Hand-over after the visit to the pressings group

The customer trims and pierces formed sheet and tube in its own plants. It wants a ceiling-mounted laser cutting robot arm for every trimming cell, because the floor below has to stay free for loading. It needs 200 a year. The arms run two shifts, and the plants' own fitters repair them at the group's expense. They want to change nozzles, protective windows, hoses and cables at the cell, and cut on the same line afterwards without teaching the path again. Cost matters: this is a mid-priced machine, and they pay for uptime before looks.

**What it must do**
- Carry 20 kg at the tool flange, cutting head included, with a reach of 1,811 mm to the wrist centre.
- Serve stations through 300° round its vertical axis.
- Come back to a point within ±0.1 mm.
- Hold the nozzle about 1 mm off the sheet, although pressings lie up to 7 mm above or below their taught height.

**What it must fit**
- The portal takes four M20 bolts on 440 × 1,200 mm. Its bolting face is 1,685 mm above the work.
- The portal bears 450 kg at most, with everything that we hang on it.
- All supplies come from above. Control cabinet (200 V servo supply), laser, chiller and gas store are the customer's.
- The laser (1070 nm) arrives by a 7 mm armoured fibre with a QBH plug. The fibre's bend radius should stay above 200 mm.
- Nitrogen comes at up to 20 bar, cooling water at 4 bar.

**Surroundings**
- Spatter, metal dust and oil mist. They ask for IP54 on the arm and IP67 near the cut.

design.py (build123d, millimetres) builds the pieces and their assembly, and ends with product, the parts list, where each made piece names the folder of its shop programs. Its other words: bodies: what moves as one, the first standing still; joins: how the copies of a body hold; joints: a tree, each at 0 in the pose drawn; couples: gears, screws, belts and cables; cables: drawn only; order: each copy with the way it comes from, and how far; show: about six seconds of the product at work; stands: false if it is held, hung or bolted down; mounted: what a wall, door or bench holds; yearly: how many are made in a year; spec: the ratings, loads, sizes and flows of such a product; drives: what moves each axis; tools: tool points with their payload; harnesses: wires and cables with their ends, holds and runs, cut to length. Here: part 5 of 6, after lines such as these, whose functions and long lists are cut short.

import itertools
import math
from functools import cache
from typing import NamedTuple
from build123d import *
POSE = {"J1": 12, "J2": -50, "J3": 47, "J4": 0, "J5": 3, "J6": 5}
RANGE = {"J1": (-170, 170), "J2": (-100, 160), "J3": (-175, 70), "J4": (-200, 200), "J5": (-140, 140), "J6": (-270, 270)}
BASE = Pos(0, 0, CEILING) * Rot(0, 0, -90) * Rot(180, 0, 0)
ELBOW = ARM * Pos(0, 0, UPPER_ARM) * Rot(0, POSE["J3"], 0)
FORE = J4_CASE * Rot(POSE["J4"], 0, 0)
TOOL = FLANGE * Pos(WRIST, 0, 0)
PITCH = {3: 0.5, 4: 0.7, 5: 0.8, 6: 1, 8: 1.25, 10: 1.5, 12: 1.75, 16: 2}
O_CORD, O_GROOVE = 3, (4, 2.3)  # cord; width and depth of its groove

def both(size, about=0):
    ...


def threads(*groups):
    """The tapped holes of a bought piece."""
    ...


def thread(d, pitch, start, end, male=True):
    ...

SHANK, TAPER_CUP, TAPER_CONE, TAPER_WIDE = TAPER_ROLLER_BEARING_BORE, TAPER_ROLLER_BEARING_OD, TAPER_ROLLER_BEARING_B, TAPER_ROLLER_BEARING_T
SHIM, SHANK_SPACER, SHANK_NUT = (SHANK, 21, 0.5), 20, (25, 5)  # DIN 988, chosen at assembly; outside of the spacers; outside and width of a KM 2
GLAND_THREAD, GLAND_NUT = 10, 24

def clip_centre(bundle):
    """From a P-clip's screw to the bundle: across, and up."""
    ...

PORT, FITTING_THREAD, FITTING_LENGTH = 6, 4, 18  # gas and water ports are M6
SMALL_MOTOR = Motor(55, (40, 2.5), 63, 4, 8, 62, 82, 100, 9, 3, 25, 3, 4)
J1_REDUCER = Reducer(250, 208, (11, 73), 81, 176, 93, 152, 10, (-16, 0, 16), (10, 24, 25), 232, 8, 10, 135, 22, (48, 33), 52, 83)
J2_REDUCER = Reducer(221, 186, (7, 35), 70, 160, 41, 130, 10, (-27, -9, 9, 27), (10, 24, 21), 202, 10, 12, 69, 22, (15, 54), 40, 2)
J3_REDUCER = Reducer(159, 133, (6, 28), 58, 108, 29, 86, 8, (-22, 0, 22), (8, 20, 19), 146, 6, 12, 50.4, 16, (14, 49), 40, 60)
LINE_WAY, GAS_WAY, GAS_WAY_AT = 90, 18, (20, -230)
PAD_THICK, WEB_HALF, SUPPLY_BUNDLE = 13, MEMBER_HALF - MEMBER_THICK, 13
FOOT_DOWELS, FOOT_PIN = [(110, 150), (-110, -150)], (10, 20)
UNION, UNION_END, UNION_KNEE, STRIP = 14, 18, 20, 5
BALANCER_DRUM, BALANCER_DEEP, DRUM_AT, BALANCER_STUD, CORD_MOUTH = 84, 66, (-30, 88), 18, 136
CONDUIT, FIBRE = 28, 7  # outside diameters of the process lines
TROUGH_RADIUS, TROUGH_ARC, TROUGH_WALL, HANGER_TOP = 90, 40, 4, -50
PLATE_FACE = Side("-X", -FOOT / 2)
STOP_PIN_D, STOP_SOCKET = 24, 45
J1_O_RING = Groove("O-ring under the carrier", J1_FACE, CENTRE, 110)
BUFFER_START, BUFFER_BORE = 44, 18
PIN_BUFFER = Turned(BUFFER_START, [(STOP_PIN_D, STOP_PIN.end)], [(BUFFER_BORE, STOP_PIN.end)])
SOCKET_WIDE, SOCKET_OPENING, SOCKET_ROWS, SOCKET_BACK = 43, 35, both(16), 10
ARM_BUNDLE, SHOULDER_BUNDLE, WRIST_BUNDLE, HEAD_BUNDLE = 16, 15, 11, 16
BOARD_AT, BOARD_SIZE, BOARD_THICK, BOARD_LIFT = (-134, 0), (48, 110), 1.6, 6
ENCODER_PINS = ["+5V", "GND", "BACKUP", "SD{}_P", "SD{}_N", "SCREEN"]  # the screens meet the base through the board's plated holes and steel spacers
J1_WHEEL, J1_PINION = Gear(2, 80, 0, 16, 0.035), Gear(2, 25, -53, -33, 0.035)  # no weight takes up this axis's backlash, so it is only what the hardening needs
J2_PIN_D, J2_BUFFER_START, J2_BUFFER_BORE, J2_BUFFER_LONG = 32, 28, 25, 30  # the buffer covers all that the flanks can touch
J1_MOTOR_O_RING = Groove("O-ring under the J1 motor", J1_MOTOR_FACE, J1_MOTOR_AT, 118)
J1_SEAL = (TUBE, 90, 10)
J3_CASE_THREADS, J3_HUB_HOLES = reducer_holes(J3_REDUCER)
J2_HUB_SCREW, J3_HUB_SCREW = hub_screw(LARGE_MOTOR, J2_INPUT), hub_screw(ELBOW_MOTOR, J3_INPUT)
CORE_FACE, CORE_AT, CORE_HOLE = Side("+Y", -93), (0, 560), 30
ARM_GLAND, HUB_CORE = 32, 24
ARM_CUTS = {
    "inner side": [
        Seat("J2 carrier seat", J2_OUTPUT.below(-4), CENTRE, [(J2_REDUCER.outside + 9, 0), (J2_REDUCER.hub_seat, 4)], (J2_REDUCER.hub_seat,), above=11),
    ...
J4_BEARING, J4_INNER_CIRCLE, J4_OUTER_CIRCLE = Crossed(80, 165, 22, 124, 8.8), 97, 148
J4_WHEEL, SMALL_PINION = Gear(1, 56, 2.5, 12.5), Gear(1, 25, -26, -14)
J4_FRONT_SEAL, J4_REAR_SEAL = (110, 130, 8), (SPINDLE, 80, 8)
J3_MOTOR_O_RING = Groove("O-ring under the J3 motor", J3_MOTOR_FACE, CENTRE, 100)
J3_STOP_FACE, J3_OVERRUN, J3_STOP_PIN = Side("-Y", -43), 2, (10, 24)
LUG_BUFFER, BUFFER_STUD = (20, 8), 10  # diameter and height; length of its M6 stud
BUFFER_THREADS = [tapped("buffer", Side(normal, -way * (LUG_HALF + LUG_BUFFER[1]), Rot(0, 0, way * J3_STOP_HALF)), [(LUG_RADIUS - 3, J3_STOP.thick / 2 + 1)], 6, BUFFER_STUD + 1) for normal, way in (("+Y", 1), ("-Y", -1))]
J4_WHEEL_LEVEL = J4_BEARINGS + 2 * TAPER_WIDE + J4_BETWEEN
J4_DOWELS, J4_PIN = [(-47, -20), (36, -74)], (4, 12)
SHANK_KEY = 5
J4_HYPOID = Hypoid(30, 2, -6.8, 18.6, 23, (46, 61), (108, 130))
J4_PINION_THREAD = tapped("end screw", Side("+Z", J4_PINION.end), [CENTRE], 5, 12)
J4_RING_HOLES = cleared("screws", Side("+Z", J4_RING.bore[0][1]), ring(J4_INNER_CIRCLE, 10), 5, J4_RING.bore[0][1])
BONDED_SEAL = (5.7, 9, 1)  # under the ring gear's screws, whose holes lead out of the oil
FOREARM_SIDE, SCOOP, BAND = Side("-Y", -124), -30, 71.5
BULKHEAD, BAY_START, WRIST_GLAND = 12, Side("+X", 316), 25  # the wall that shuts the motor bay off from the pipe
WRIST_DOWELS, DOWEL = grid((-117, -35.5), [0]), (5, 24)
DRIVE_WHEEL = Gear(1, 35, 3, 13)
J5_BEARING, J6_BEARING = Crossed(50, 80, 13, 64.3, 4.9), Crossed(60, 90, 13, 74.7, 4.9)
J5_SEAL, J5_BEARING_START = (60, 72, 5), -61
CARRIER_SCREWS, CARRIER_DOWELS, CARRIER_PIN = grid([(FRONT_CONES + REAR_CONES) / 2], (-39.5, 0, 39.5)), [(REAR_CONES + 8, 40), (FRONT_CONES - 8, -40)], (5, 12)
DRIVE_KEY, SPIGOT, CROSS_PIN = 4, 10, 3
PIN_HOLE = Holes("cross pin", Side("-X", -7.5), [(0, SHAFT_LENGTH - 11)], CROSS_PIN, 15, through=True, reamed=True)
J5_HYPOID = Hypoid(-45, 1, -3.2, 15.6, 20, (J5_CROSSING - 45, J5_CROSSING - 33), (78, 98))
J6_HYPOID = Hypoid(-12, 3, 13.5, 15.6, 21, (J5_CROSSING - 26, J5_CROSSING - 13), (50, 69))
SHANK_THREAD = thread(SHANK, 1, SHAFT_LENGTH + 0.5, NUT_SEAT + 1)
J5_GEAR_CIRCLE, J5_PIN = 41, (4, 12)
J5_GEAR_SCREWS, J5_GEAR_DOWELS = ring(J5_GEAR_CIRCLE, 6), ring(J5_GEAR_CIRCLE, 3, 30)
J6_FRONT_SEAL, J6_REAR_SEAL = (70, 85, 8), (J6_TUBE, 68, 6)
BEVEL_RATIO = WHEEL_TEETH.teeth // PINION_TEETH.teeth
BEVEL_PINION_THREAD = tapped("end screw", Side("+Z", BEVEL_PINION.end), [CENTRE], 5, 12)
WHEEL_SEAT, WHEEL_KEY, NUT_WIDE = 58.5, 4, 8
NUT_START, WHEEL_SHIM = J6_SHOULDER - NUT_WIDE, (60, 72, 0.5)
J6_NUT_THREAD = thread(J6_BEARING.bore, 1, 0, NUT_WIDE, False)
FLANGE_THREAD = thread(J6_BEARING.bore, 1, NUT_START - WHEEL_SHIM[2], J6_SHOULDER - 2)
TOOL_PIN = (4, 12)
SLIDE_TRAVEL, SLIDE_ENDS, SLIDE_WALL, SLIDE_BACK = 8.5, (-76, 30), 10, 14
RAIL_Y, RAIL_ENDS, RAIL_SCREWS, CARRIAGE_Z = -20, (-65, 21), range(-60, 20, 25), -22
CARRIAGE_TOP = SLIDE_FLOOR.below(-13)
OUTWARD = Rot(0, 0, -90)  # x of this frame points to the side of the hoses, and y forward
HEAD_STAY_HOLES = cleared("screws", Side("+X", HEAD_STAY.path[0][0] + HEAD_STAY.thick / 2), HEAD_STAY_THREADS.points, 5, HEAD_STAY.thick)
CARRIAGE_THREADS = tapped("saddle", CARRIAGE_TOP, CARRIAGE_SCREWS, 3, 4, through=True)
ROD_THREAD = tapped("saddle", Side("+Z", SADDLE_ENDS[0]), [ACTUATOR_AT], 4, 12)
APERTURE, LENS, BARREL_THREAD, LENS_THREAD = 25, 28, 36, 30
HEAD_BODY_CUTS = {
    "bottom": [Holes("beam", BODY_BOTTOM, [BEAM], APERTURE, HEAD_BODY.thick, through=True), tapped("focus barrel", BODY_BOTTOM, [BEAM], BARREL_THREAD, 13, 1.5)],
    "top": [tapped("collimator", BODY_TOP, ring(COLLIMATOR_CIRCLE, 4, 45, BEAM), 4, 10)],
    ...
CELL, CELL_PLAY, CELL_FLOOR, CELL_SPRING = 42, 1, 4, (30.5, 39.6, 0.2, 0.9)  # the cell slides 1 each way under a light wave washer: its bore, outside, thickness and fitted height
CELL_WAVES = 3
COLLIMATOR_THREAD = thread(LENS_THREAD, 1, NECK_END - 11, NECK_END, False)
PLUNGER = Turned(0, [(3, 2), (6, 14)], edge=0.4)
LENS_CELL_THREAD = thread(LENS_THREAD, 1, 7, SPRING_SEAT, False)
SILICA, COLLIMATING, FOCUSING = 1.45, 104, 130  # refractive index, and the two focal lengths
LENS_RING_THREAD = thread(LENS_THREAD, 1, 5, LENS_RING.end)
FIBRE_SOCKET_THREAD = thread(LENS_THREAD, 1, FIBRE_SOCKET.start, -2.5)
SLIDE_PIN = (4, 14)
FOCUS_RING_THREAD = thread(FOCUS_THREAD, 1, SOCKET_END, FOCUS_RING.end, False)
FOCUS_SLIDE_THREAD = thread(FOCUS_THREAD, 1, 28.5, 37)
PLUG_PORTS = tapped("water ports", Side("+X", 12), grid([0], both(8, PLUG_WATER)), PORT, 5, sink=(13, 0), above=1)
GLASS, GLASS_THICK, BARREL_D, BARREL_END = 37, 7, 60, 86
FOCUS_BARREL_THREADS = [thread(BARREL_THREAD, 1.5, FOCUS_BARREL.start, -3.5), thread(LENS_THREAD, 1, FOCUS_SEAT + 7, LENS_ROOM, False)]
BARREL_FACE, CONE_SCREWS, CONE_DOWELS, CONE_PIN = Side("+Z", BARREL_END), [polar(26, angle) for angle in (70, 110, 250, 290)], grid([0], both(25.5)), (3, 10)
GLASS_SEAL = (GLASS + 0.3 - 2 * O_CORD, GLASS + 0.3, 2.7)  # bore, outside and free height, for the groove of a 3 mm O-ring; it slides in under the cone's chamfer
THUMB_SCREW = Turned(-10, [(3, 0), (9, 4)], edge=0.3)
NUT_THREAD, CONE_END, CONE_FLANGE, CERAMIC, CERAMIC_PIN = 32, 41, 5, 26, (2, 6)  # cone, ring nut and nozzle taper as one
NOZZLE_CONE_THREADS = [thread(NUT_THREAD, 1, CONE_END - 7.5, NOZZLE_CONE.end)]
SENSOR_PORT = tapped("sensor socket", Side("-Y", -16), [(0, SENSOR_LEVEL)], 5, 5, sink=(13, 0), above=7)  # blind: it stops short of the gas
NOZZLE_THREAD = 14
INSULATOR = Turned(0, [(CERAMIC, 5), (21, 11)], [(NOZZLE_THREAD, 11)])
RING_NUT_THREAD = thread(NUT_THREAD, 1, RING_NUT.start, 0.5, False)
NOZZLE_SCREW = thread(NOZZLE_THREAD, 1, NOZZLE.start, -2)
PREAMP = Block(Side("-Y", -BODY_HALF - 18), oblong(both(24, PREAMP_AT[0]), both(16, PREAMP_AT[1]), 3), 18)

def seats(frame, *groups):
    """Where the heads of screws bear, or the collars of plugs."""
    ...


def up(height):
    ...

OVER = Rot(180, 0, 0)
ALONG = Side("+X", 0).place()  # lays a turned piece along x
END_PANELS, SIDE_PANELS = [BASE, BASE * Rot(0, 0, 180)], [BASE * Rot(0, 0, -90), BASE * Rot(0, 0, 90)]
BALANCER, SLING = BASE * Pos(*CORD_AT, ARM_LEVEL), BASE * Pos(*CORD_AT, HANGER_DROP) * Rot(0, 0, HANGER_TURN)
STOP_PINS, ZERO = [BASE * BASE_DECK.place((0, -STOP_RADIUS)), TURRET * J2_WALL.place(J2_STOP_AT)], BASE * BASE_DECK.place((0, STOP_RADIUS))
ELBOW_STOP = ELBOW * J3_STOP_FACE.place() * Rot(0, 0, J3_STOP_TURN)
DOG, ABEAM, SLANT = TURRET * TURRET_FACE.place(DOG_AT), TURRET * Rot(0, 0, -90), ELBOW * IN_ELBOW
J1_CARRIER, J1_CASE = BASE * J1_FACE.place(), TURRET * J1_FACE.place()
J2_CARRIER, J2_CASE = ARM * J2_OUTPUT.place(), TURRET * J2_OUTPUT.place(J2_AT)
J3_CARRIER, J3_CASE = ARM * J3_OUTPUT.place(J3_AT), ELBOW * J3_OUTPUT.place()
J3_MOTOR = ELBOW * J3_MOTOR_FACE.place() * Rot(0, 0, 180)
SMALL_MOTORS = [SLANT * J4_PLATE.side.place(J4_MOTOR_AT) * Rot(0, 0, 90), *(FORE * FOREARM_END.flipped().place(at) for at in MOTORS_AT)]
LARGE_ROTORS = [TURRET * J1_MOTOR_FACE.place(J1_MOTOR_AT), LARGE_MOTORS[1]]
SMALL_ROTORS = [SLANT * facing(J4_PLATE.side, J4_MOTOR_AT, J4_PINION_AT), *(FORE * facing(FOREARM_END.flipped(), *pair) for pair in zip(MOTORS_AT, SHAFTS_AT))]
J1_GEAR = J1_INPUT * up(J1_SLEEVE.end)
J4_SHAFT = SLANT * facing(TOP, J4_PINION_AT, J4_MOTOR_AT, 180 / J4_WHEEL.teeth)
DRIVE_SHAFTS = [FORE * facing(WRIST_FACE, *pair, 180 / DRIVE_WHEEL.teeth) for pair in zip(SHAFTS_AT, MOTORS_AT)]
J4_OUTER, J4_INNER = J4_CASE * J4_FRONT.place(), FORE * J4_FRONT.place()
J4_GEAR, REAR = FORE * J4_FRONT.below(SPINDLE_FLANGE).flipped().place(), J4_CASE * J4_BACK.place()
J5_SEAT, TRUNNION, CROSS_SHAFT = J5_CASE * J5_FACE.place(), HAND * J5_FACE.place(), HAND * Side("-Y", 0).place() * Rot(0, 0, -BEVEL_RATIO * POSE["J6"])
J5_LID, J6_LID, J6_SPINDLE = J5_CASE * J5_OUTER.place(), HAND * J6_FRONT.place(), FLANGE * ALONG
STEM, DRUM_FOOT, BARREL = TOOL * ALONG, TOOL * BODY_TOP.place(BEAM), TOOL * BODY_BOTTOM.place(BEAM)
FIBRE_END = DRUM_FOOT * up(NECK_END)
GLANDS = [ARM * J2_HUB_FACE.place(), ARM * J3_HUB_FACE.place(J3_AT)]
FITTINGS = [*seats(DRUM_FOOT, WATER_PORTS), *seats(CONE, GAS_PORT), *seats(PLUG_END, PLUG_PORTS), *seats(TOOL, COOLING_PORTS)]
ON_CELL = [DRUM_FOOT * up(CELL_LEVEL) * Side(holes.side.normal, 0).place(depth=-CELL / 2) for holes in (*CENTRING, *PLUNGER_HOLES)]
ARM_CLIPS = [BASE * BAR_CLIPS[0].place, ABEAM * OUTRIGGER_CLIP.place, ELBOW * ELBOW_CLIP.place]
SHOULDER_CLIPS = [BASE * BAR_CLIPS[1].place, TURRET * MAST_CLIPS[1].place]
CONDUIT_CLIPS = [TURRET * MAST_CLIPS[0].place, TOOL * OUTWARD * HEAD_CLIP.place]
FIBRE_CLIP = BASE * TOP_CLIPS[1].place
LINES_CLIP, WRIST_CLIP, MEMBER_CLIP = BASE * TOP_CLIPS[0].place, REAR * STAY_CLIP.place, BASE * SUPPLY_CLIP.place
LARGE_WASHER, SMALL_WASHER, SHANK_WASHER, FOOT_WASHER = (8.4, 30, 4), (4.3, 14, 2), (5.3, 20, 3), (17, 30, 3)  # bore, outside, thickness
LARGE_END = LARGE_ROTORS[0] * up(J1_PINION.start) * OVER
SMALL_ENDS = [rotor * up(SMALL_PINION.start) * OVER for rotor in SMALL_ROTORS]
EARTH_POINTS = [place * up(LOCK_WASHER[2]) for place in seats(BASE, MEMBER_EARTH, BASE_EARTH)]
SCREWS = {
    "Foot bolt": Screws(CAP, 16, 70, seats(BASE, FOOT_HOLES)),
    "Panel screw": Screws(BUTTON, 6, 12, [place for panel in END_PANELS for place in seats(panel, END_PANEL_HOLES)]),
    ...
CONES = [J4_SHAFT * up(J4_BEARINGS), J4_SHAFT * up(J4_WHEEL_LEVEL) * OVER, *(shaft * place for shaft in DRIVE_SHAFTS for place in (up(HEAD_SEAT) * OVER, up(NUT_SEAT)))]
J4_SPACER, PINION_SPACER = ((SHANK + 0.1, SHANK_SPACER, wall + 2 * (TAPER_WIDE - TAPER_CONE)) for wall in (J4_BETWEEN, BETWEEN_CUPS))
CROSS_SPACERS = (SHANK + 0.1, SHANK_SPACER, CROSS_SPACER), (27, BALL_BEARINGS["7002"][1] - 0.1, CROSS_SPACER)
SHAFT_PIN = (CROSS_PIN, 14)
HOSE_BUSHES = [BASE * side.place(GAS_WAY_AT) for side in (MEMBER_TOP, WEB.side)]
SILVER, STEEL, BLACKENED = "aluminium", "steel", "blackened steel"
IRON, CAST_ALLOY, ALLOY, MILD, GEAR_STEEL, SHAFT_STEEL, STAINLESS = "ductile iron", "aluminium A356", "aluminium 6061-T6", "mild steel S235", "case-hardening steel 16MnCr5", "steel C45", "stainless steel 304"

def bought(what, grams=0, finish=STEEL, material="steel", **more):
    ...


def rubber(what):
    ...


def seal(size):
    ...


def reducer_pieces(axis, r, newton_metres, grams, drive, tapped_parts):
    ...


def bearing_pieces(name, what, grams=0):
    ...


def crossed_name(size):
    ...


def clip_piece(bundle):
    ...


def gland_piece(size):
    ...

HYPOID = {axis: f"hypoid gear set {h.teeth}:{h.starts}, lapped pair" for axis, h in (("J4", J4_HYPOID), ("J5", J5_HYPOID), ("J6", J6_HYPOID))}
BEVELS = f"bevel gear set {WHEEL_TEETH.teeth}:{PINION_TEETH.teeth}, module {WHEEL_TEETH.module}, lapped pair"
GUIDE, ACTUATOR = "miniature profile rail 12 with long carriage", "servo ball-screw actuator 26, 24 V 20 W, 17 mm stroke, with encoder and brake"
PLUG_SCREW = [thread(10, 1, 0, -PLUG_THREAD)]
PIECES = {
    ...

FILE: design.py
    **reducer_pieces("J3", J3_REDUCER, 412, 6300, "input gear", {"case": J3_CASE_THREADS, "input gear": J3_HUB_SCREW}),
    "J4 hypoid pinion": bought(HYPOID["J4"], 105, threads=threads(J4_PINION_THREAD)),
    "J4 ring gear": bought(HYPOID["J4"], 630),
    "J5 hypoid pinion": bought(HYPOID["J5"], 130, threads=[SHANK_THREAD]),
    "J5 ring gear": bought(HYPOID["J5"], 470),
    "J6 hypoid pinion": bought(HYPOID["J6"], 160, threads=[SHANK_THREAD]),
    "J6 ring gear": bought(HYPOID["J6"], 190),
    "Bevel pinion": bought(BEVELS, 105, threads=threads(BEVEL_PINION_THREAD)),
    "Bevel wheel": bought(BEVELS, 510),
    **bearing_pieces("Centre", "ball bearing 6816, 80 x 100 x 10", 150),
    **bearing_pieces("Cross shaft", "angular contact ball bearing 7002, 15 x 32 x 9"),
    **bearing_pieces("Shaft", "ball bearing 6901, 12 x 24 x 6"),
    **{f"Pinion bearing {which} ring": bought("taper roller bearing 30202, 15 x 35 x 11.75", grams) for which, grams in (("inner", 34), ("outer", 16))},
    "Pinion nut": bought("self-locking bearing nut M15 x 1, KM 2 size", threads=[thread(SHANK, 1, 0, SHANK_NUT[1], False)]),
    **{name: bought("shim ring DIN 988 {} x {} x {}".format(*size)) for name, size in (("Shim", SHIM), ("Wheel shim", WHEEL_SHIM))},
    **{name: bought("ground spacer ring {:g} x {:g} x {:g}".format(*size)) for name, size in (("J4 spacer", J4_SPACER), ("Pinion spacer", PINION_SPACER), ("Inner spacer", CROSS_SPACERS[0]), ("Outer spacer", CROSS_SPACERS[1]))},
    "Bonded seal": bought("bonded seal M5, {} x {} x {}, steel and nbr".format(*BONDED_SEAL)),
    "Pin buffer": bought(f"polyurethane buffer bush {BUFFER_BORE} x {STOP_PIN_D} x {PIN_BUFFER.end - PIN_BUFFER.start}, 92 Shore A", finish="black rubber", material="TPU"),
    "J2 pin buffer": bought(f"polyurethane buffer bush {J2_BUFFER_BORE} x {J2_PIN_D} x {J2_BUFFER_LONG}, 92 Shore A", finish="black rubber", material="TPU"),
    "Lug buffer": bought("polyurethane buffer {} x {}, with M6 stud".format(*LUG_BUFFER), finish="black rubber", material="TPU", threads=[thread(6, PITCH[6], 0, -BUFFER_STUD)]),
    **bearing_pieces("J4", crossed_name(J4_BEARING) + ", with bolt holes", 2600),
    **bearing_pieces("J5", crossed_name(J5_BEARING), 270),
    **bearing_pieces("J6", crossed_name(J6_BEARING), 300),
    "J1 seal": seal(J1_SEAL), "J4 front seal": seal(J4_FRONT_SEAL), "J4 rear seal": seal(J4_REAR_SEAL), "J5 seal": seal(J5_SEAL), "J6 front seal": seal(J6_FRONT_SEAL), "J6 rear seal": seal(J6_REAR_SEAL),
    **{f"{name} O-ring": {"bought": f"ORING {bore}x{O_CORD}"} for name, bore in (
        ("J1 carrier", J1_O_RING.bore), ("J2 carrier", J2_O_RING.bore), ("J3 carrier", J3_O_RING.bore), ("Large motor", J1_MOTOR_O_RING.bore), ("J3 motor", J3_MOTOR_O_RING.bore))},
    "Glass O-ring": bought("spring-energised PTFE face seal {:g} x {:g} x {:g}, light spring, 1 N a mm".format(*GLASS_SEAL), finish="white plastic", material="PTFE", flexible=True),
    "Core plug": rubber(f"blanking plug for a {CORE_HOLE} mm hole, nbr"), "Hose bush": rubber(f"push-in grommet for a {GAS_WAY} mm hole, nbr"),
    "Screw plug": bought("screw plug DIN 908 M10 x 1, with sealing ring", threads=PLUG_SCREW),
    "Sight glass": bought("oil sight glass M10 x 1", finish="clear", material="PC", threads=PLUG_SCREW),

    "Gas regulator": bought("proportional gas regulator, 20 bar, 24 V, shut without power", 450, SILVER, "aluminium"),
    "Gas union": bought("reducing bulkhead elbow, 8 to 6 mm tube, 20 bar", finish="nickel", material="brass", threads=[thread(UNION, 1, 0, -UNION_END)]),
    "Union nut": bought("lock nut of the union, M14 x 1", finish="nickel", material="brass", threads=[thread(UNION, 1, 0, 4, False)]),
    "Balancer": bought("spring balancer 0.4 to 1 kg, 3 m cord, on a ball swivel with M8 stud", 800, "#e6b050 paint", "aluminium", threads=[thread(8, PITCH[8], 0, -BALANCER_STUD)]),
    "Balancer nut": {"bought": "ISO4032 M8"},
    "Motor socket": bought("heavy-duty panel socket, size 16 B, modular, 500 V 16 A, 40 contacts and earth", 230, "grey paint", "aluminium"),
    "Encoder socket": bought("heavy-duty panel socket, size 6 B, screened, 250 V 10 A, 24 contacts", 150, "grey paint", "aluminium"),
    "Battery box": bought("battery box with four 1.5 V AA cells and leads", 160, "black plastic", "ABS"),
    "Board spacer": bought(f"spacer sleeve 3.2 x 6 x {BOARD_LIFT}, zinc-plated steel", finish="zinc steel"),
    "Arm gland": gland_piece(ARM_GLAND), "Wrist gland": gland_piece(WRIST_GLAND),
    "Arm clip": clip_piece(ARM_BUNDLE), "Shoulder clip": clip_piece(SHOULDER_BUNDLE), "Conduit clip": clip_piece(CONDUIT), "Supply clip": clip_piece(SUPPLY_BUNDLE),
    "Fibre clip": clip_piece(FIBRE), "Lines clip": clip_piece(HEAD_BUNDLE), "Wrist clip": clip_piece(WRIST_BUNDLE),

    "Rail": bought(GUIDE, 55), "Carriage": bought(GUIDE, 55, threads=threads(CARRIAGE_THREADS)),
    "Actuator body": bought(ACTUATOR, 260, SILVER, "aluminium"), "Actuator rod": bought(ACTUATOR, 30, threads=threads(ROD_THREAD)),
    "Collimating lens": bought(f"fused silica lens {LENS}, f {COLLIMATING}, coated for 1070 nm", finish="clear", material="glass"),
    "Focusing lens": bought(f"fused silica lens {LENS}, f {FOCUSING}, coated for 1070 nm", finish="clear", material="glass"),
    "Cover glass": bought(f"fused silica window {GLASS} x {GLASS_THICK}, coated for 1070 nm", finish="clear", material="glass"),
    "Fibre plug": bought("QBH fibre plug, water-cooled, with interlock rings", 250, "stainless steel", STAINLESS, threads=threads(PLUG_PORTS)),
    "Fibre receiver": bought("QBH receiver with bayonet clamp, dust seal and two interlock contacts", 90, SILVER, "aluminium"),
    "Cell spring": bought("wave washer {1} x {0} x {2}, {waves} waves, 1.8 high when free, 7 N at {3}".format(*CELL_SPRING, waves=CELL_WAVES), material="spring steel", flexible=True),
    "Plunger": bought("spring plunger M6 x 12 with pin, 3 mm stroke, 14 to 37 N", finish=BLACKENED, threads=[thread(6, PITCH[6], PLUNGER.outside[0][1], PLUNGER.end)]),
    "Thumb screw": bought("knurled thumb screw M3 x 10, head 9", finish="stainless steel", material=STAINLESS, threads=[thread(3, PITCH[3], 0, THUMB_SCREW.start)]),
    "Insulator": bought("ceramic nozzle holder 26, with M14 bush, contact pad and face O-ring", finish="white plastic", material="ceramic", grams=14, threads=[thread(NOZZLE_THREAD, 1, INSULATOR.end - 9, INSULATOR.end, False)]),
    "Preamplifier": bought("capacitive height sensor preamplifier, 24 V 1 W", 50, SILVER, "aluminium"),
    "Sensor socket": bought("SMA socket, M5 stud", finish="brass", material="brass", threads=[thread(5, PITCH[5], 0, -SENSOR_PORT.depth)]),
    "Contact pin": bought("spring contact pin in a 3 mm insulating sleeve", finish="brass", material="brass"),
    "Push-in fitting": bought(f"push-in fitting M{PORT} for 6 mm tube, 20 bar, with sealing ring", finish="nickel", material="brass", threads=[thread(PORT, PITCH[PORT], 0, -FITTING_THREAD)]),

    "Earth lock washer": bought("toothed lock washer DIN 6797 A 5.3", finish="zinc steel"),
    "Foot washer": {"bought": "ISO7089 M16"}, "Foot nut": {"bought": "ISO4032 M16"},
    **{name: bought("washer {} x {} x {}".format(*size)) for name, size in (("J1 pinion washer", LARGE_WASHER), ("Pinion washer", SMALL_WASHER), ("Shank washer", SHANK_WASHER))},
    **{name: {"bought": "ISO2338 {}x{}".format(*size)} for name, size in (
        ("Foot dowel", FOOT_PIN), ("J4 dowel", J4_PIN), ("Wrist dowel", DOWEL), ("Carrier dowel", CARRIER_PIN), ("J5 dowel", J5_PIN), ("Cross pin", SHAFT_PIN), ("Tool dowel", TOOL_PIN), ("Stem dowel", TOOL_PIN),
        ("Saddle dowel", TOOL_PIN), ("Key pin", SLIDE_PIN), ("Cone dowel", CONE_PIN), ("Ceramic pin", CERAMIC_PIN))},
    **{name: bought("hardened dowel pin ISO 8734 {} x {}".format(*size)) for name, size in (
        ("J1 carrier dowel", J1_REDUCER.dowel), ("J2 carrier dowel", J2_REDUCER.dowel), ("J3 carrier dowel", J3_REDUCER.dowel), ("J3 stop dowel", J3_STOP_PIN))},
    **{name: bought(f"parallel key DIN 6885 A {key} x {key} x {length}") for name, key, length in (("J4 key", SHANK_KEY, 10), ("J6 key", SHANK_KEY, 20), ("Drive key", DRIVE_KEY, 12), ("Wheel key", WHEEL_KEY, 25))},
    **{name: {"bought": f"{s.standard} M{s.d}x{s.length}"} for name, s in SCREWS.items()},
}
PIECES["Water plug"] |= {"material": STAINLESS, "finish": "stainless steel"}
for name, planned in {
    "Focus barrel": FOCUS_BARREL_THREADS, "Nozzle cone": NOZZLE_CONE_THREADS, "Lens ring": [LENS_RING_THREAD], "Fibre socket": [FIBRE_SOCKET_THREAD], "Ring nut": [RING_NUT_THREAD], "Nozzle": [NOZZLE_SCREW],
    "Head body": threads(HEAD_BODY_CUTS["bottom"][1]), "Collimator": [COLLIMATOR_THREAD], "Lens cell": [LENS_CELL_THREAD], "Focus ring": [FOCUS_RING_THREAD], "Focus slide": [FOCUS_SLIDE_THREAD],
    "Hollow flange": [FLANGE_THREAD], "J6 lock nut": [J6_NUT_THREAD],
}.items():
    PIECES[name]["threads"] = planned

# ======================================================================== bodies and joints

COUNTS = {
    **{name: len(s.places) for name, s in SCREWS.items()},
    **{f"{axis} reducer {part}": count for axis in ("J1", "J2", "J3") for part, count in (("bearing", 2), ("disc", 2), ("crank", 3))},
    **dict.fromkeys(("Mounting pad", "Foot dowel", "J3 stop dowel", "Lug buffer", "J4 dowel", "Wrist dowel", "Carrier dowel", "Saddle dowel", "Cone dowel", "Lens ring", "Plunger", "Earth lock washer"), 2),
    **dict.fromkeys(("Cross shaft bearing inner ring", "Cross shaft bearing outer ring", "Shaft bearing outer ring"), 2), "J5 dowel": len(J5_GEAR_DOWELS), "Hose bush": len(HOSE_BUSHES),
    **dict.fromkeys(("Member rib", "Foot washer", "Foot nut", "Board spacer"), 4), "Push-in fitting": len(FITTINGS), "Bonded seal": len(J4_RING_HOLES.points),
}


def copies(*names):
    """All copies of a piece, or the one whose number is given."""
    return [copy for name in names for copy in ([name] if name not in PIECES else [f"{name}-{k + 1}" for k in range(COUNTS.get(name, 1))])]


def numbered(name, *numbers):
    return [f"{name}-{k}" for k in numbers]


def stator(name, k):
    return [*(f"{name} motor {part}-{k}" for part in ("housing", "stator", "brake", "encoder")), *numbered(f"{name} motor bearing", 2 * k - 1, 2 * k)]


def reducer_case(axis):
    return copies(f"{axis} reducer case", f"{axis} reducer bearing")


def reducer_carrier(axis):
    return copies(f"{axis} reducer carrier", f"{axis} reducer disc", f"{axis} reducer crank")


def small_rotor(k):
    return [f"{name}-{k}" for name in ("Wrist motor rotor", "Wrist pinion", "Pinion washer", "Pinion screw")]


def drive_shaft(k):
    return [f"J{k + 4} hypoid pinion-1", f"Shim-{k + 1}", *numbered("Pinion bearing inner ring", 2 * k + 1, 2 * k + 2),
            *(f"{name}-{k}" for name in ("Pinion spacer", "Pinion nut", "Drive shaft", "Drive wheel", "Drive key", "Cross pin", "Shaft bearing inner ring"))]


BODIES = {
    "frame": copies("Overhead member", "Base"),
    "hanger": copies("Line hanger"),
    "turret": copies(
        "Turret", *reducer_case("J1"), *reducer_case("J2"), *stator("Large", 1), *stator("Large", 2), "J1 case bolt", "J2 case bolt", "J1 motor bolt", "J2 motor bolt",
        "Large motor O-ring-1", "Large motor O-ring-2", "Centre bearing outer ring", "J1 seal", "Stop dog", "Stop dog bolt", "J2 stop pin", "J2 pin buffer", "Cover bracket", "Line bracket", "Outrigger", "Bracket screw", "Shoulder cover",
        "Shoulder cover screw", *numbered("Screw plug", 1, 2, 3, 4), "Arm clip-2", "Shoulder clip-2", "Conduit clip-1", "Turret clip screw"),
    "upper arm": copies("Upper arm", "Core plug", *reducer_carrier("J2"), *reducer_carrier("J3"), "J2 carrier bolt", "J3 carrier bolt", "J2 carrier dowel", "J3 carrier dowel", "J2 carrier O-ring", "J3 carrier O-ring", "Arm gland-1", "Arm gland-2"),
    "elbow": copies(
        "Elbow housing", *reducer_case("J3"), *stator("J3", 1), *stator("Wrist", 1), "J3 case bolt", "J3 motor bolt", "J3 motor O-ring", "J4 pinion housing", "J4 motor plate", "J4 housing screw",
        "J4 dowel", "J4 motor bolt", "J4 motor cover", "J4 cover screw", *numbered("Pinion bearing outer ring", 1, 2), "J4 bearing outer ring", "J4 bearing screw", "J4 front seal", "J4 rear seal", "Rear cap",
        "Rear cap screw", "Harness stay", "Stay screw", "Wrist clip", "Stay clip screw", "Arm clip-3", "Elbow clip screw", *numbered("Screw plug", 5, 6, 7), "Sight glass-1", "J3 stop", "J3 stop screw", "J3 stop dowel", "Lug buffer"),
    "forearm": copies(
        "Forearm", "J4 spindle", "J4 ring gear", "J4 bearing inner ring", "J4 ring gear screw", "Bonded seal", "Forearm cover", "Forearm cover screw", "Wrist gland", "Wrist motor plate", "Motor plate screw",
        *stator("Wrist", 2), *stator("Wrist", 3), "Wrist motor bolt", "Wrist dowel", "Wrist arm", "Wrist bolt", "Shaft bearing outer ring", "Pinion carrier", "Carrier dowel", "Carrier screw",
        *numbered("Pinion bearing outer ring", 3, 4, 5, 6), "J5 bearing outer ring", "J5 clamp ring", "Clamp ring screw", "J5 seal", "Gear cover", "Gear cover screw", "Screw plug-8", "Sight glass-2"),
    "wrist": copies(
        "Wrist body", "Seal sleeve", "J5 bearing inner ring", "J5 ring gear", "J5 ring gear screw", "J5 dowel", "Cross shaft bearing outer ring", "Outer spacer", "J6 bearing outer ring", "J6 cap", "J6 cap screw",
        "J6 front seal", "J6 rear seal"),
    "flange": copies(
        "Hollow flange", "J6 bearing inner ring", "J6 lock nut", "Bevel wheel", "Wheel key", "Wheel shim", "Adapter", "Tool dowel", "Tool screw", "Slide housing", "Stem screw", "Stem dowel", "Rail", "Rail screw",
        "Actuator body", "Actuator screw", "Conduit stay", "Conduit stay screw", "Conduit clip-2", "Head clip screw"),
    "head": copies(
        "Saddle", "Saddle dowel", "Carriage", "Carriage screw", "Actuator rod", "Rod screw", "Head body", "Head screw", "Collimator", "Collimator screw", "Lens cell", "Cell spring", "Centring screw", "Plunger",
        "Collimating lens", "Focusing lens", "Lens ring", "Water plug", "Fibre socket", "Focus ring", "Focus slide", "Key pin", "Focus lock screw", "Fibre receiver", "Receiver screw", "Fibre plug", "Focus barrel",
        "Glass drawer", "Thumb screw", "Cover glass", "Glass O-ring", "Nozzle cone", "Cone dowel", "Cone screw", "Ceramic pin", "Insulator", "Ring nut", "Nozzle", "Preamplifier", "Preamplifier screw",
        "Sensor socket", "Contact pin", "Push-in fitting"),
    "J1 centre gear": copies("Centre gear", "J1 reducer sleeve", "Centre gear screw", "Centre bearing inner ring"),
    "J1 rotor": copies("Large motor rotor-1", "J1 pinion", "J1 pinion washer", "J1 pinion screw"),
    "J2 rotor": copies("Large motor rotor-2", "J2 reducer input gear", "J2 input screw"),
    "J3 rotor": copies("J3 motor rotor", "J3 reducer input gear", "J3 input screw"),
    "J4 shaft": copies("J4 hypoid pinion", "J4 wheel", "J4 key", "Shank washer-1", "Shank screw-1", "Shim-1", "J4 spacer", *numbered("Pinion bearing inner ring", 1, 2)),
    "J5 shaft": drive_shaft(1),
    "J6 shaft": drive_shaft(2),
    "J6 cross shaft": copies("Bevel pinion", "J6 ring gear", "J6 key", "Shank washer-2", "Shank screw-2", "Shim-4", "Shim-5", "Inner spacer", "Cross shaft bearing inner ring"),
    **{f"J{k + 3} rotor": small_rotor(k) for k in (1, 2, 3)},
}


def spot(place, x=0, y=0, z=0):
    return [round(v, 3) for v in (place * Pos(x, y, z)).position]


def way(place, x=0, y=0, z=1):
    return [round(v, 6) for v in ((place * Pos(x, y, z)).position - place.position).normalized()]


def hinge(name, on, moves, place):
    limits = {"range": [end - POSE[name] for end in RANGE[name]]} if name in RANGE else {}
    return {"name": name, "type": "hinge", "on": on, "moves": moves, "at": spot(place), "axis": way(place), **limits}


CORD_END, CORD_START = spot(SLING, z=HANGER_TOP), spot(BALANCER, z=CORD_MOUTH)
JOINTS = [  # the bare arm's ranges, with stops just past those of J1 to J3; under this member and with this head the controller's safe zones end J2 at 125, and J5 near 105 on the fibre's side
    hinge("J1", "frame", "turret", J1_CARRIER * OVER),
    hinge("J2", "turret", "upper arm", J2_CASE),
    hinge("J3", "upper arm", "elbow", J3_CARRIER),
    hinge("J4", "elbow", "forearm", J4_OUTER),
    hinge("J5", "forearm", "wrist", J5_SEAT * OVER),
    hinge("J6", "wrist", "flange", J6_LID),
    {"name": "height", "type": "slide", "on": "flange", "moves": "head", "at": spot(TOOL, CARRIAGE_TOP.level, RAIL_Y, CARRIAGE_Z), "axis": way(TOOL), "range": both(SLIDE_TRAVEL)},
    {"name": "balancer", "type": "cord", "on": "frame", "moves": "hanger", "at": CORD_START, "axis": [0, 0, -1], "range": [-200, 1500]},
    *(hinge(name, on, name, place) for name, on, place in (
        ("J1 centre gear", "turret", J1_GEAR), ("J1 rotor", "turret", LARGE_ROTORS[0]), ("J2 rotor", "turret", LARGE_ROTORS[1]), ("J3 rotor", "elbow", J3_MOTOR),
        ("J4 shaft", "elbow", J4_SHAFT * up(J4_WHEEL_LEVEL)), ("J4 rotor", "elbow", SMALL_ROTORS[0]), ("J5 shaft", "forearm", DRIVE_SHAFTS[0]), ("J5 rotor", "forearm", SMALL_ROTORS[1]),
        ("J6 cross shaft", "wrist", TRUNNION), ("J6 shaft", "forearm", DRIVE_SHAFTS[1]), ("J6 rotor", "forearm", SMALL_ROTORS[2]))),
]


def couple(follows, drive, ratio, follower, driver, **more):
    return {"follows": follows, "drive": drive, "ratio": ratio, "between": copies(follower, driver), **more}

COUPLES = [
    couple("J1 centre gear", "J1", J1_REDUCER.ratio, "J1 reducer sleeve", "J1 reducer carrier", unit=True),
    couple("J1 rotor", "J1 centre gear", -J1_WHEEL.teeth / J1_PINION.teeth, "J1 pinion", "Centre gear"),
    couple("J2 rotor", "J2", J2_REDUCER.ratio, "J2 reducer input gear", "J2 reducer crank-1", unit=True),
    couple("J3 rotor", "J3", -J3_REDUCER.ratio, "J3 reducer input gear", "J3 reducer crank-1", unit=True),
    couple("J4 shaft", "J4", -J4_HYPOID.ratio, "J4 hypoid pinion", "J4 ring gear"),
    couple("J4 rotor", "J4 shaft", -J4_WHEEL.teeth / SMALL_PINION.teeth, "Wrist pinion-1", "J4 wheel"),
    couple("J5 shaft", "J5", -J5_HYPOID.ratio, "J5 hypoid pinion", "J5 ring gear"),
    couple("J5 rotor", "J5 shaft", DRIVE_WHEEL.teeth / SMALL_PINION.teeth, "Wrist pinion-2", "Drive wheel-1"),
    couple("J6 cross shaft", "J6", -BEVEL_RATIO, "Bevel pinion", "Bevel wheel"),
    couple("J6 shaft", "J6 cross shaft", J6_HYPOID.ratio, "J6 hypoid pinion", "J6 ring gear"),
    couple("J6 rotor", "J6 shaft", DRIVE_WHEEL.teeth / SMALL_PINION.teeth, "Wrist pinion-3", "Drive wheel-2"),
]


def drive(joint, motor, k, rated, peak, speed, **more):
    return {"joint": joint, "by": [f"{motor} motor stator-{k}", f"{motor} motor rotor-{k}"], "rated": rated, "peak": peak, "speed": speed, "brake": True, **more}


DRIVES = [  # the main axes are rated by their reducers, the wrist by its motors less the losses of the gears, and at peak by its keys and pins
    drive("J1", "Large", 1, 980, 2450, 195),
    drive("J2", "Large", 2, 1225, 3060, 175),
    drive("J3", "J3", 1, 412, 1029, 180),
    drive("J4", "Wrist", 1, 62, 155, 360),
    drive("J5", "Wrist", 2, 47, 100, 360),
    drive("J6", "Wrist", 3, 45, 110, 550, **{"with": "J5"}),
    {"joint": "height", "by": copies("Actuator body", "Actuator rod"), "rated": 100, "peak": 250, "speed": 150, "brake": True},
]

JOINS = [  # flat joints that hold oil, and the water plug, are closed with liquid sealant, which is no join
    *([side, end, "weld"] for side in copies("Union panel", "Side panel") for end in copies("Front panel", "Rear panel")),
    *([part, "Overhead member-1", "weld"] for part in copies("Member web", "Member rib")), *([part, "Member web-1", "weld"] for part in copies("Member rib", "Mounting pad")),
    [*copies("Centre bearing outer ring", "Turret"), "glue"], *([part, "Wrist body-1", "glue"] for part in copies("Seal sleeve", "Cross shaft bearing outer ring")),
    [*copies("Fibre plug", "Fibre receiver"), "clamp"],
    *([part, *copies(other), "press"] for parts, other in (
        (["Cable tube", "Stop pin-1", "J1 carrier dowel"], "Base"), (["Foot dowel-1"], "Mounting pad-1"), (["Foot dowel-2"], "Mounting pad-2"), (["J1 seal", "J2 stop pin"], "Turret"), (["Pin buffer-1"], "Stop pin-1"), (["J2 pin buffer"], "J2 stop pin"),
        (["Hose bush-1"], "Overhead member"), (["Hose bush-2"], "Member web"), (["Centre bearing inner ring"], "Centre gear"), (["J2 carrier dowel", "J3 carrier dowel", "Core plug"], "Upper arm"), (["J4 front seal", "J3 stop dowel"], "Elbow housing"), (["J4 rear seal"], "Rear cap"),
        (["J4 dowel", *numbered("Pinion bearing outer ring", 1, 2)], "J4 pinion housing"), (numbered("Pinion bearing inner ring", 1, 2), "J4 hypoid pinion"),
        (numbered("Pinion bearing outer ring", 3, 4, 5, 6), "Pinion carrier"), (["Wrist dowel"], "Wrist motor plate"),
        (["Cross pin-1", "Shaft bearing inner ring-1"], "Drive shaft-1"), (["Cross pin-2", "Shaft bearing inner ring-2"], "Drive shaft-2"), (["J5 seal", "Carrier dowel"], "Wrist arm"),
        (["J5 dowel", "J6 rear seal"], "Wrist body"), (["J6 front seal"], "J6 cap"), (["Bevel wheel", "J6 bearing inner ring"], "Hollow flange"), (["Tool dowel", "Stem dowel"], "Adapter"),
        (["Saddle dowel"], "Saddle"), (["Key pin"], "Fibre socket"), (["Cone dowel"], "Focus barrel"), (["Ceramic pin"], "Nozzle cone")) for part in copies(*parts)),
]

# ======================================================================== order of assembly


def put(place, travel, *names):
    """They come from the side to which the place's z points."""
    return {"put": [copy for name in names for copy in ([name] if name[0] == "@" else copies(name))], "from": way(place), "travel": travel}


def first(*names):
    return {"put": copies(*names)}


def group(name, *steps):
    return {"group": name, "steps": list(steps)}


def fasten(name, *numbers, travel=0):
    """A step for each direction in which these screws are driven."""
    steps, s = {}, SCREWS[name]
    for k in numbers or range(1, len(s.places) + 1):
        steps.setdefault(tuple(round(v, 3) for v in way(s.places[k - 1])), put(s.places[k - 1], travel or s.length + 20))["put"].append(f"{name}-{k}")
    return list(steps.values())


def slip_in(name, along, aside):
    """Screws that are brought in from the side, by a move that depends on each one's place, and then driven."""
    return [{"put": [f"{name}-{k + 1}"], "path": [[along * v for v in way(place)], aside(place)]} for k, place in enumerate(SCREWS[name].places)]


def outward(frame, reach, keep):
    """A move away from the frame's origin, along its axes that are marked in keep."""
    return lambda place: [reach * v for v in way(frame, *(size * kept for size, kept in zip((frame.inverse() * place).position, keep)))]


def under_carriage(k, shift):
    """A rail screw that is driven while the carriage is pushed along."""
    return {**fasten("Rail screw", k, travel=90)[0], "aside": {"Carriage-1": [shift * v for v in way(TOOL)]}}


def bearing(name, k=1):
    return f"{name} bearing inner ring-{k}", f"{name} bearing outer ring-{k}"


def clip_on(place, name, screw, k):
    return [put(place, 60, name), *fasten(screw, k)]


def pinion_on_motor(k):
    end = SMALL_ENDS[k - 1]
    return group(f"J{k + 3} motor", first(*stator("Wrist", k), f"Wrist motor rotor-{k}"), put(end, 40, f"Wrist pinion-{k}"), put(end, 20, f"Pinion washer-{k}"), *fasten("Pinion screw", k))


def pinion_unit(axis, k, spacer):
    """A hypoid pinion with its shim, its first bearing and the spacer."""
    cone = CONES[2 * k - 2]
    return group(f"{axis} pinion", first(f"{axis} hypoid pinion"), put(cone, 90, f"Shim-{k}"), put(cone, 90, *bearing("Pinion", 2 * k - 1)), put(cone, 80, spacer))


def into_carrier(k):
    shaft = DRIVE_SHAFTS[k - 1]
    return [put(shaft, 90, f"@J{k + 4} pinion"), put(shaft * OVER, 50, *bearing("Pinion", 2 * k + 2)), put(shaft * OVER, 40, f"Pinion nut-{k}")]


def shaft_unit(k):
    shaft = DRIVE_SHAFTS[k - 1]
    return group(f"J{k + 4} shaft", first(f"Drive shaft-{k}"), put(shaft * ALONG, 20, f"Drive key-{k}"), put(shaft * OVER, 40, f"Drive wheel-{k}"), put(shaft * OVER, 20, *bearing("Shaft", k)))


def input_gear(axis, rotor, *names):
    return group(f"{axis} motor", first(*names), put(rotor * OVER, 70, f"{axis} reducer input gear"), *fasten(f"{axis} input screw"))


BACK, FRONT, AHEAD = BASE * PLATE_FACE.place(), BASE * ALONG, FORE * ALONG
ORDER = [
    group("J1 reducer",
          first(*reducer_case("J1"), *reducer_carrier("J1"), "J1 reducer sleeve"), put(BASE, 40, "Centre gear"), *fasten("Centre gear screw"), put(BASE, 30, *bearing("Centre"))),
    group("turret",
          first("Turret"), put(BASE * OVER, 120, "J1 seal"), put(BASE * OVER, 150, "@J1 reducer"), *fasten("J1 case bolt", travel=90), put(DOG, 40, "Stop dog"), *fasten("Stop dog bolt"),
          put(STOP_PINS[1], 60, "J2 stop pin"), put(STOP_PINS[1], 30, "J2 pin buffer"),
          put(BASE, 280, "Outrigger"), *fasten("Bracket screw", 5, 6), *clip_on(ARM_CLIPS[1], "Arm clip-2", "Turret clip screw", 3)),
    group("upper arm",
          first("Upper arm"), put(J2_CARRIER, 30, "J2 carrier O-ring", "J3 carrier O-ring", "J2 carrier dowel", "J3 carrier dowel", "Core plug"),
          put(J2_CARRIER, 60, *reducer_case("J2"), *reducer_carrier("J2")), *fasten("J2 carrier bolt"),
          put(J3_CARRIER, 60, *reducer_case("J3"), *reducer_carrier("J3")), *fasten("J3 carrier bolt")),
    group("J1 motor", first(*stator("Large", 1), "Large motor rotor-1"), put(LARGE_END, 70, "J1 pinion"), put(LARGE_END, 20, "J1 pinion washer"), *fasten("J1 pinion screw")),
    input_gear("J2", LARGE_ROTORS[1], *stator("Large", 2), "Large motor rotor-2"),
    input_gear("J3", J3_MOTOR, *stator("J3", 1), "J3 motor rotor"),
    *(pinion_on_motor(k) for k in (1, 2, 3)),
    pinion_unit("J4", 1, "J4 spacer"), pinion_unit("J5", 2, "Pinion spacer-1"), pinion_unit("J6", 3, "Pinion spacer-2"),
    group("J4 gear unit",
          first("J4 pinion housing"), put(J4_SHAFT * OVER, 70, "@J4 pinion"), put(J4_SHAFT, 50, *bearing("Pinion", 2)), put(J4_SHAFT * ALONG, 12, "J4 key"), put(J4_SHAFT, 50, "J4 wheel"),
          put(J4_SHAFT, 20, "Shank washer-1"), *fasten("Shank screw", 1), put(SLANT, 20, "J4 dowel")),
    group("rear cap",
          first("Rear cap"), put(REAR * OVER, 20, "J4 rear seal"), put(REAR, 30, "Screw plug-7", "Sight glass-1"), put(REAR, 30, "Harness stay"), *fasten("Stay screw", travel=60),
          *clip_on(WRIST_CLIP, "Wrist clip", "Stay clip screw", 1)),
    group("elbow",
          first("Elbow housing"), put(AHEAD, 80, "Screw plug-5", "Screw plug-6"), *clip_on(ARM_CLIPS[2], "Arm clip-3", "Elbow clip screw", 1), put(ELBOW_STOP, 30, "J3 stop dowel"), put(ELBOW_STOP, 30, "J3 stop"), *fasten("J3 stop screw"),
          *(put(place, 20, f"Lug buffer-{k}") for k, place in enumerate(seats(ELBOW_STOP, *BUFFER_THREADS), 1)),
          put(AHEAD, 30, "J4 front seal"), put(AHEAD, 150, "J4 spindle"), put(AHEAD, 40, *bearing("J4")), *fasten("J4 bearing screw")),
    group("J6 cap", first("J6 cap"), put(J6_LID, 20, "J6 front seal")),
    group("flange",
          first("Hollow flange"), put(J6_LID * OVER, 140, "@J6 cap"), put(J6_LID * OVER, 130, *bearing("J6")), put(J6_LID * OVER, 120, "J6 lock nut"), put(J6_LID * OVER, 120, "Wheel shim"),
          put(J6_SPINDLE * ALONG, 20, "Wheel key"), put(J6_LID * OVER, 120, "Bevel wheel")),
    group("cross shaft",
          first("Bevel pinion"), put(CROSS_SHAFT, 70, "Shim-4"), put(CROSS_SHAFT, 70, *bearing("Cross shaft", 1)), put(CROSS_SHAFT, 60, "Inner spacer", "Outer spacer"), put(CROSS_SHAFT, 60, *bearing("Cross shaft", 2)),
          put(CROSS_SHAFT, 40, "Shim-5"), put(CROSS_SHAFT * ALONG, 20, "J6 key")),
    group("wrist body",
          first("Wrist body"), put(J6_LID * OVER, 20, "J6 rear seal"), put(CROSS_SHAFT, 40, "Seal sleeve"), put(CROSS_SHAFT, 70, "@cross shaft"), put(J6_LID, 140, "@flange"), *fasten("J6 cap screw", travel=50)),
    group("pinion carrier", first("Pinion carrier"), *into_carrier(1), *into_carrier(2)),
    *(shaft_unit(k) for k in (1, 2)),
    group("wrist motors",
          first("Wrist motor plate"), put(AHEAD, 40, "Wrist dowel"), put(AHEAD * OVER, 50, "@J5 motor"), put(AHEAD * OVER, 50, "@J6 motor"), *fasten("Wrist motor bolt", travel=140)),
    group("wrist",
          first("Wrist arm"), put(J5_SEAT * OVER, 40, "J5 seal"), put(J5_SEAT, 80, *bearing("J5")), put(J5_SEAT, 60, "J5 clamp ring"), *fasten("Clamp ring screw", travel=70),
          put(J5_SEAT * OVER, 100, "@wrist body"), put(J5_SEAT, 60, "J5 ring gear"), put(J5_SEAT, 60, "J5 dowel"), *fasten("J5 ring gear screw", travel=70), put(J5_SEAT, 60, "J6 ring gear"),
          put(J5_SEAT, 40, "Shank washer-2"), *fasten("Shank screw", 2, travel=50), put(J5_SEAT, 60, "Carrier dowel"), put(J5_SEAT, 60, "@pinion carrier"), *fasten("Carrier screw"),
          put(AHEAD * OVER, 130, "@J5 shaft"), put(AHEAD * OVER, 130, "@J6 shaft"), *(put(shaft * PIN_HOLE.side.place(), 45, f"Cross pin-{k}") for k, shaft in enumerate(DRIVE_SHAFTS, 1)),
          put(AHEAD * OVER, 60, "@wrist motors"), *fasten("Motor plate screw", travel=140), put(J5_LID, 30, "Gear cover"), *fasten("Gear cover screw"), put(J5_LID, 30, "Screw plug-8", "Sight glass-2")),
    group("connector plate",
          first("Connector plate"), put(BACK, 40, "Encoder socket", "Motor socket", "Battery box"), *fasten("Socket screw", travel=60), put(FRONT, 40, "Cable bar"), *fasten("Cable bar screw"),
          put(BASE, 30, "Board spacer"), put(BASE, 20, "Encoder board"), *fasten("Board screw"),
          *clip_on(ARM_CLIPS[0], "Arm clip-1", "Base clip screw", 1), *clip_on(SHOULDER_CLIPS[0], "Shoulder clip-1", "Base clip screw", 2)),
    group("robot",
          first("Base"), put(BASE, 60, "Cable tube"), put(BASE, 200, "J1 carrier O-ring", "J1 carrier dowel"), put(BASE, 60, "Stop pin-1", "Zero block"), put(BASE, 30, "Pin buffer-1"), *fasten("Zero block screw", travel=80),
          put(BASE, 200, "@turret"), *fasten("J1 carrier bolt", travel=280), put(BACK, 220, "@connector plate"), *fasten("Connector plate screw"), put(EARTH_POINTS[1], 40, "Earth lock washer-2"), *fasten("Earth screw", 2),
          put(J2_CASE * OVER, 80, "@upper arm"), *fasten("J2 case bolt", travel=100),
          put(BASE, 280, "Cover bracket", "Line bracket"), *fasten("Bracket screw", 1, 2, 3, 4), put(BASE, 30, "Screw plug-1", "Screw plug-2"), put(J2_CASE, 30, "Screw plug-3", "Screw plug-4"),
          *clip_on(SHOULDER_CLIPS[1], "Shoulder clip-2", "Turret clip screw", 2),
          *clip_on(CONDUIT_CLIPS[0], "Conduit clip-1", "Turret clip screw", 1),
          put(BASE, 30, "Large motor O-ring-1"), put(BASE, 100, "@J1 motor"), *fasten("J1 motor bolt", travel=220),
          put(J2_CASE, 30, "Large motor O-ring-2"), put(J2_CASE, 120, "@J2 motor"), *fasten("J2 motor bolt", travel=220),
          put(J3_CASE, 80, "@elbow"), *fasten("J3 case bolt", travel=140), put(J3_CASE, 30, "J3 motor O-ring"), put(J3_CASE, 120, "@J3 motor"), *fasten("J3 motor bolt", travel=150),
          put(AHEAD, 60, "Forearm"), put(J4_GEAR, 140, "J4 ring gear"), put(J4_GEAR, 140, "Bonded seal"), *fasten("J4 ring gear screw", travel=180), put(REAR, 30, "@rear cap"), *fasten("Rear cap screw"),
          put(SLANT, 70, "@J4 gear unit"), put(SLANT, 30, "J4 motor plate"), *fasten("J4 housing screw"), put(SLANT, 50, "@J4 motor"), *fasten("J4 motor bolt", travel=140),
          put(AHEAD, 160, "@wrist"), *fasten("Wrist bolt", travel=70),
          put(GLANDS[0], 40, "Arm gland-1", "Arm gland-2"), {"put": copies("Wrist gland"), "path": [[60 * v for v in way(AHEAD)], [90 * v for v in way(J5_LID)]]}),
    group("box", first("Front panel", "Rear panel"), put(BASE * OVER, 170, "Union panel", "Side panel"), put(SIDE_PANELS[0] * ALONG, 40, "Gas union"), put(SIDE_PANELS[1] * ALONG, 40, "Union nut"),
          put(SIDE_PANELS[0] * ALONG, 40, "Regulator stay"), *fasten("Regulator stay screw", 1)),
    group("cable pipe", first("Cable pipe"), put(BASE * OVER, 220, "Cable cleat")),
    group("slide housing", first("Slide housing"), put(TOOL * OUTWARD * HEAD_STAY_HOLES.side.place(), 20, "Conduit stay"), *fasten("Conduit stay screw")),
    group("drawer", first("Glass drawer"), put(BARREL, 20, "Cover glass"), put(BARREL, 20, "Glass O-ring")),
    group("head",
          first("Head body"), *fasten("Water plug", 2), put(BARREL, 40, "Focus barrel"), put(BARREL, 70, "Focusing lens"), put(BARREL, 70, "Lens ring-2"), put(BARREL, 20, "Cone dowel"),
          put(BARREL, 40, "Nozzle cone"), *fasten("Cone screw", travel=70), put(STEM, 80, "@drawer"), put(STEM, 20, "Thumb screw"), put(TOOL * PREAMP.side.place(), 20, "Sensor socket"),
          put(BARREL, 30, "Contact pin", "Ceramic pin"), put(BARREL, 20, "Insulator"), put(BARREL, 40, "Ring nut"), put(BARREL, 20, "Nozzle"),
          put(FITTINGS[2], 20, "Push-in fitting-3"), put(FITTINGS[5], 20, "Push-in fitting-6", "Push-in fitting-7"), put(TOOL * PREAMP.side.place(), 20, "Preamplifier"), *fasten("Preamplifier screw")),
    group("lens cell", first("Lens cell"), put(BARREL, 40, "Collimating lens"), put(BARREL, 40, "Lens ring-1")),
    group("collimator",
          first("Collimator"), put(BARREL, 40, "@lens cell"), *(put(place, 30, f"Plunger-{k}") for k, place in enumerate(ON_CELL[2:], 1)), *fasten("Centring screw"), *fasten("Water plug", 1),
          put(FITTINGS[0], 20, "Push-in fitting-1", "Push-in fitting-2")),
    group("focus slide", first("Focus slide"), put(FIBRE_END * OVER, 40, "Focus ring"), put(FIBRE_END, 30, "Fibre receiver"), *fasten("Receiver screw")),
    group("fibre socket", first("Fibre socket"), put(FIBRE_END, 40, "@focus slide"), put(FIBRE_END * ALONG, 20, "Key pin"), *fasten("Focus lock screw")),

    first("Overhead member"), put(BASE, 300, "Member rib"), put(BASE, 170, "Member web"), put(BASE, 150, "Mounting pad"), put(BASE, 30, "Foot dowel"),
    *(put(place, 20, f"Hose bush-{k}") for k, place in enumerate(HOSE_BUSHES, 1)),
    put(FRONT, 50, "@cable pipe"), *fasten("Cleat screw", travel=100), *fasten("Pipe screw"), put(FRONT, 30, "Balancer arm"), *fasten("Balancer arm screw"), put(BASE, 40, "Balancer"), put(BASE * OVER, 30, "Balancer nut"),
    put(EARTH_POINTS[0], 20, "Earth lock washer-1"), *fasten("Earth screw", 1), *clip_on(MEMBER_CLIP, "Supply clip", "Supply clip screw", 1), put(BASE, 120, "@box"), *fasten("Panel screw"),
    put(FRONT, 30, "Regulator bracket"), *fasten("Regulator bracket screw"), *fasten("Regulator stay screw", 2), put(FRONT, 30, "Gas regulator"), *fasten("Regulator screw"),
    put(BASE, 320, "@robot"), *slip_in("Foot bolt", 80, outward(BASE, 450, (0, 1, 0))), put(BASE * OVER, 150, "Foot washer"), put(BASE * OVER, 150, "Foot nut"),
    put(BASE * OVER, 30, "Line stay"), *fasten("Line stay screw"), *clip_on(LINES_CLIP, "Lines clip", "Base clip screw", 3), *clip_on(FIBRE_CLIP, "Fibre clip", "Base clip screw", 4),
    put(STEM, 30, "Adapter"), put(STEM, 60, "Tool dowel", "Stem dowel"), *fasten("Tool screw", travel=70), put(STEM, 30, "@slide housing"), *fasten("Stem screw", travel=100),
    put(STEM, 90, "Rail", "Carriage"), *fasten("Rail screw", 1, 4, travel=90), under_carriage(2, 14), under_carriage(3, -14),
    put(DRUM_FOOT, 50, "Actuator body", "Actuator rod"), *fasten("Actuator screw"),
    put(STEM, 80, "Saddle"), *fasten("Carriage screw", travel=70), *fasten("Rod screw", travel=100), put(STEM, 20, "Saddle dowel"), *clip_on(CONDUIT_CLIPS[1], "Conduit clip-2", "Head clip screw", 1),
    put(STEM, 40, "@head"), *fasten("Head screw", travel=100), put(FIBRE_END, 20, "Cell spring"), put(FIBRE_END, 40, "@collimator"), *fasten("Collimator screw", travel=110),
    put(FIBRE_END, 30, "@fibre socket"), {**put(FIBRE_END, 50, "Fibre plug"), "turn": {"at": spot(FIBRE_END), "axis": way(FIBRE_END), "angle": 90}}, put(FITTINGS[3], 20, "Push-in fitting-4", "Push-in fitting-5"),
    put(FRONT, 40, "Line hanger"),
    put(J2_CASE, 240, "Shoulder cover"), *fasten("Shoulder cover screw"), put(J3_CASE, 130, "J4 motor cover"), *fasten("J4 cover screw"),
    put(FORE * FOREARM_SIDE.place(), 30, "Forearm cover"), *fasten("Forearm cover screw"), put(BACK, 30, "Service cover"), *fasten("Service cover screw"),
]


# ======================================================================== wiring
#
# The cabinet holds the six-axis amplifier, the brake supply and the two-channel stop circuit, which cuts both.
#   Rail                From                     To
#   200 V three-phase   amplifier, motor socket  J1, J2: 12.5 A each (Shoulder); J3: 5.5 A, J4 to J6: 2.7 A each (Arm; J5 and J6 on through Wrist)
#   24 V, 2.6 A         brake outputs            the same socket, and a pair of wires to each motor's brake
#   5 V, 0.9 A          amplifier, encoder socket  encoder board (Encoder link), then a screened cable to each encoder (Shoulder, Arm, Wrist)
#   6 V backup          battery box              encoder board (Battery), then the same screened cables
#   24 V, 1 A           height controller        slide actuator and preamplifier (Process lines); nozzle by coax (Height sensor) and contact pin
#   24 V, 0.3 A         laser controller         gas regulator (Regulator supply)
#   fibre interlock     laser                    a pair inside the fibre's armour, closed by the receiver's contacts (Fibre)
# The cabinet fuses each of these; the backup cells have their fuse and diode on the board.

MOTOR_WIRES = {1: ("AWG14", 12.5, 0.7), 2: ("AWG14", 12.5, 0.7), 3: ("AWG18", 5.5, 0.45), 4: ("AWG22", 2.7, 0.25), 5: ("AWG22", 2.7, 0.25), 6: ("AWG22", 2.7, 0.25)}  # size, motor and brake amps
CORE_COLOURS = ["red", "black", "orange", "white", "green", "grey"]
SUPPLY_CORE = " 0.2 mm2"


def end(on, by, place, leaves=None, **more):
    """A socket whose plug comes out along the place's z; leaves is the way of an angled plug's cable."""
    angled = {"exit": leaves, "row": list(Vector(way(place)).cross(Vector(leaves)))} if leaves else {"row": way(place, 0, 1, 0)}
    return {"on": on, "by": by, "at": spot(place), "out": way(place), **angled, **more}


def clipped(copy, place, bundle):
    across, lift = clip_centre(bundle)
    return {"by": copy, "at": spot(place, across, 0, lift), "along": way(place, 0, 1, 0)}


def gripped(copy, place):
    return {"by": copy, "at": spot(place, z=GLAND_NUT - 5), "along": way(place), "after": copy}


def breakout(frame, at, along):
    return {"at": spot(frame, *at), "along": way(frame, *along)}


def via(frame, *points):
    return [spot(frame, *p) for p in points]


def sleeved(*run):
    return {"via": list(run), "cover": "sleeve"}


def motor_wires(axis, start, finish):
    """The six wires of a motor and its brake. Start and finish are their pins."""
    size, amps, brake = MOTOR_WIRES[axis]
    cores = [("U", size, "red", amps), ("V", size, "white", amps), ("W", size, "black", amps), ("PE", size, "green-yellow", 0), ("BRAKE+", "AWG22", "yellow", brake), ("BRAKE-", "AWG22", "blue", brake)]
    return [[f"J{axis} {net}", *ends, f"{gauge} flex {colour}", load] for (net, gauge, colour, load), *ends in zip(cores, start, finish)]


def pins(plug, first=1, count=6):
    return [f"{plug}.{first + k}" for k in range(count)]


def power_pins(plug, axis):
    """The contacts of U, V, W, earth and the brake. The earth contact is the third in the M23 and M17 plugs of J1 to J3, and the sixth in the wrist's M-coded M12."""
    return [f"{plug}{axis}.{contact}" for contact in ((1, 2, 6, 3, 4, 5) if axis < 4 else (1, 2, 3, 6, 4, 5))]


def encoder_cable(axis, start, finish):
    """Supply, backup and a twisted pair in a screen, whose drain wire has a pin of its own."""
    (source, near), (target, far) = (zip(*(pin.split(".") for pin in plug)) for plug in (start, finish))
    cores = [[net.format(axis), a, b, colour + SUPPLY_CORE * (k < 2), 0.15 * (k < 2)] for k, (net, colour, a, b) in enumerate(zip(ENCODER_PINS, CORE_COLOURS, near, far))]
    return {"kind": "6x0.08 screened twisted-pair robot cable", "d": 4, "from": source[0], "to": target[0], "cores": cores}


def elbow_pins(axis, encoder):
    """In the elbow, J5 and J6 each pass a power plug pair for 630 V, and their encoders share a signal pair."""
    return pins("elbow", 1 + 6 * (axis - 5)) if encoder else power_pins("power", axis)


def board_ends(*axes):
    return {f"board{axis}": {"board": "Encoder board-1", "ref": f"J{axis}", "keyed": "numbered sleeves"} for axis in axes}


def small_motor_ends(k, leaves=None):
    power, encoder = (SMALL_MOTORS[k - 1] * socket for socket in SMALL_MOTOR.sockets)
    return {f"{name}{k + 3}": end(f"Wrist motor encoder-{k}", by, place, leaves, keyed="numbered sleeves") for name, by, place in (("motor", "M12 power 6", power), ("encoder", "M12 8", encoder))}


def large_motor_ends(axis, name, k, m, motor, by, power_way, encoder_way):
    marks = {"keyed": "numbered sleeves"}
    return {f"motor{axis}": end(f"{name} motor housing-{k}", by, motor * m.sockets[0], power_way, **marks), f"encoder{axis}": end(f"{name} motor encoder-{k}", "M12 8", motor * m.sockets[1], encoder_way, **marks)}


def behind(socket, across, lift=0):
    return socket * Pos(across, lift, -SOCKET_BACK) * Rot(0, 0, 90) * OVER


def hose(kind, start, finish, d=6):
    return {"kind": kind, "d": d, "from": start, "to": finish}


PLATE_STEP, OUTER_STEP = {"after": "Base clip screw-2"}, {"after": "Line hanger-1"}
PLUGS_BACK = -45  # in the mouth of the elbow's tunnel
ELBOW_PLUGS = {"elbow": ("M23 12", 0, 118), "power5": ("M12 power 6", -3, 143), "power6": ("M12 power 6", 18, 143)}


def inline(way_out, other):
    return {name: {"by": by, "body": "elbow", "at": spot(ELBOW, PLUGS_BACK, y, z), "out": way(ELBOW, way_out, 0, 0), "row": way(ELBOW), "mates": f"{other}.{name}", "keyed": "numbered sleeves"}
            for name, (by, y, z) in ELBOW_PLUGS.items()}
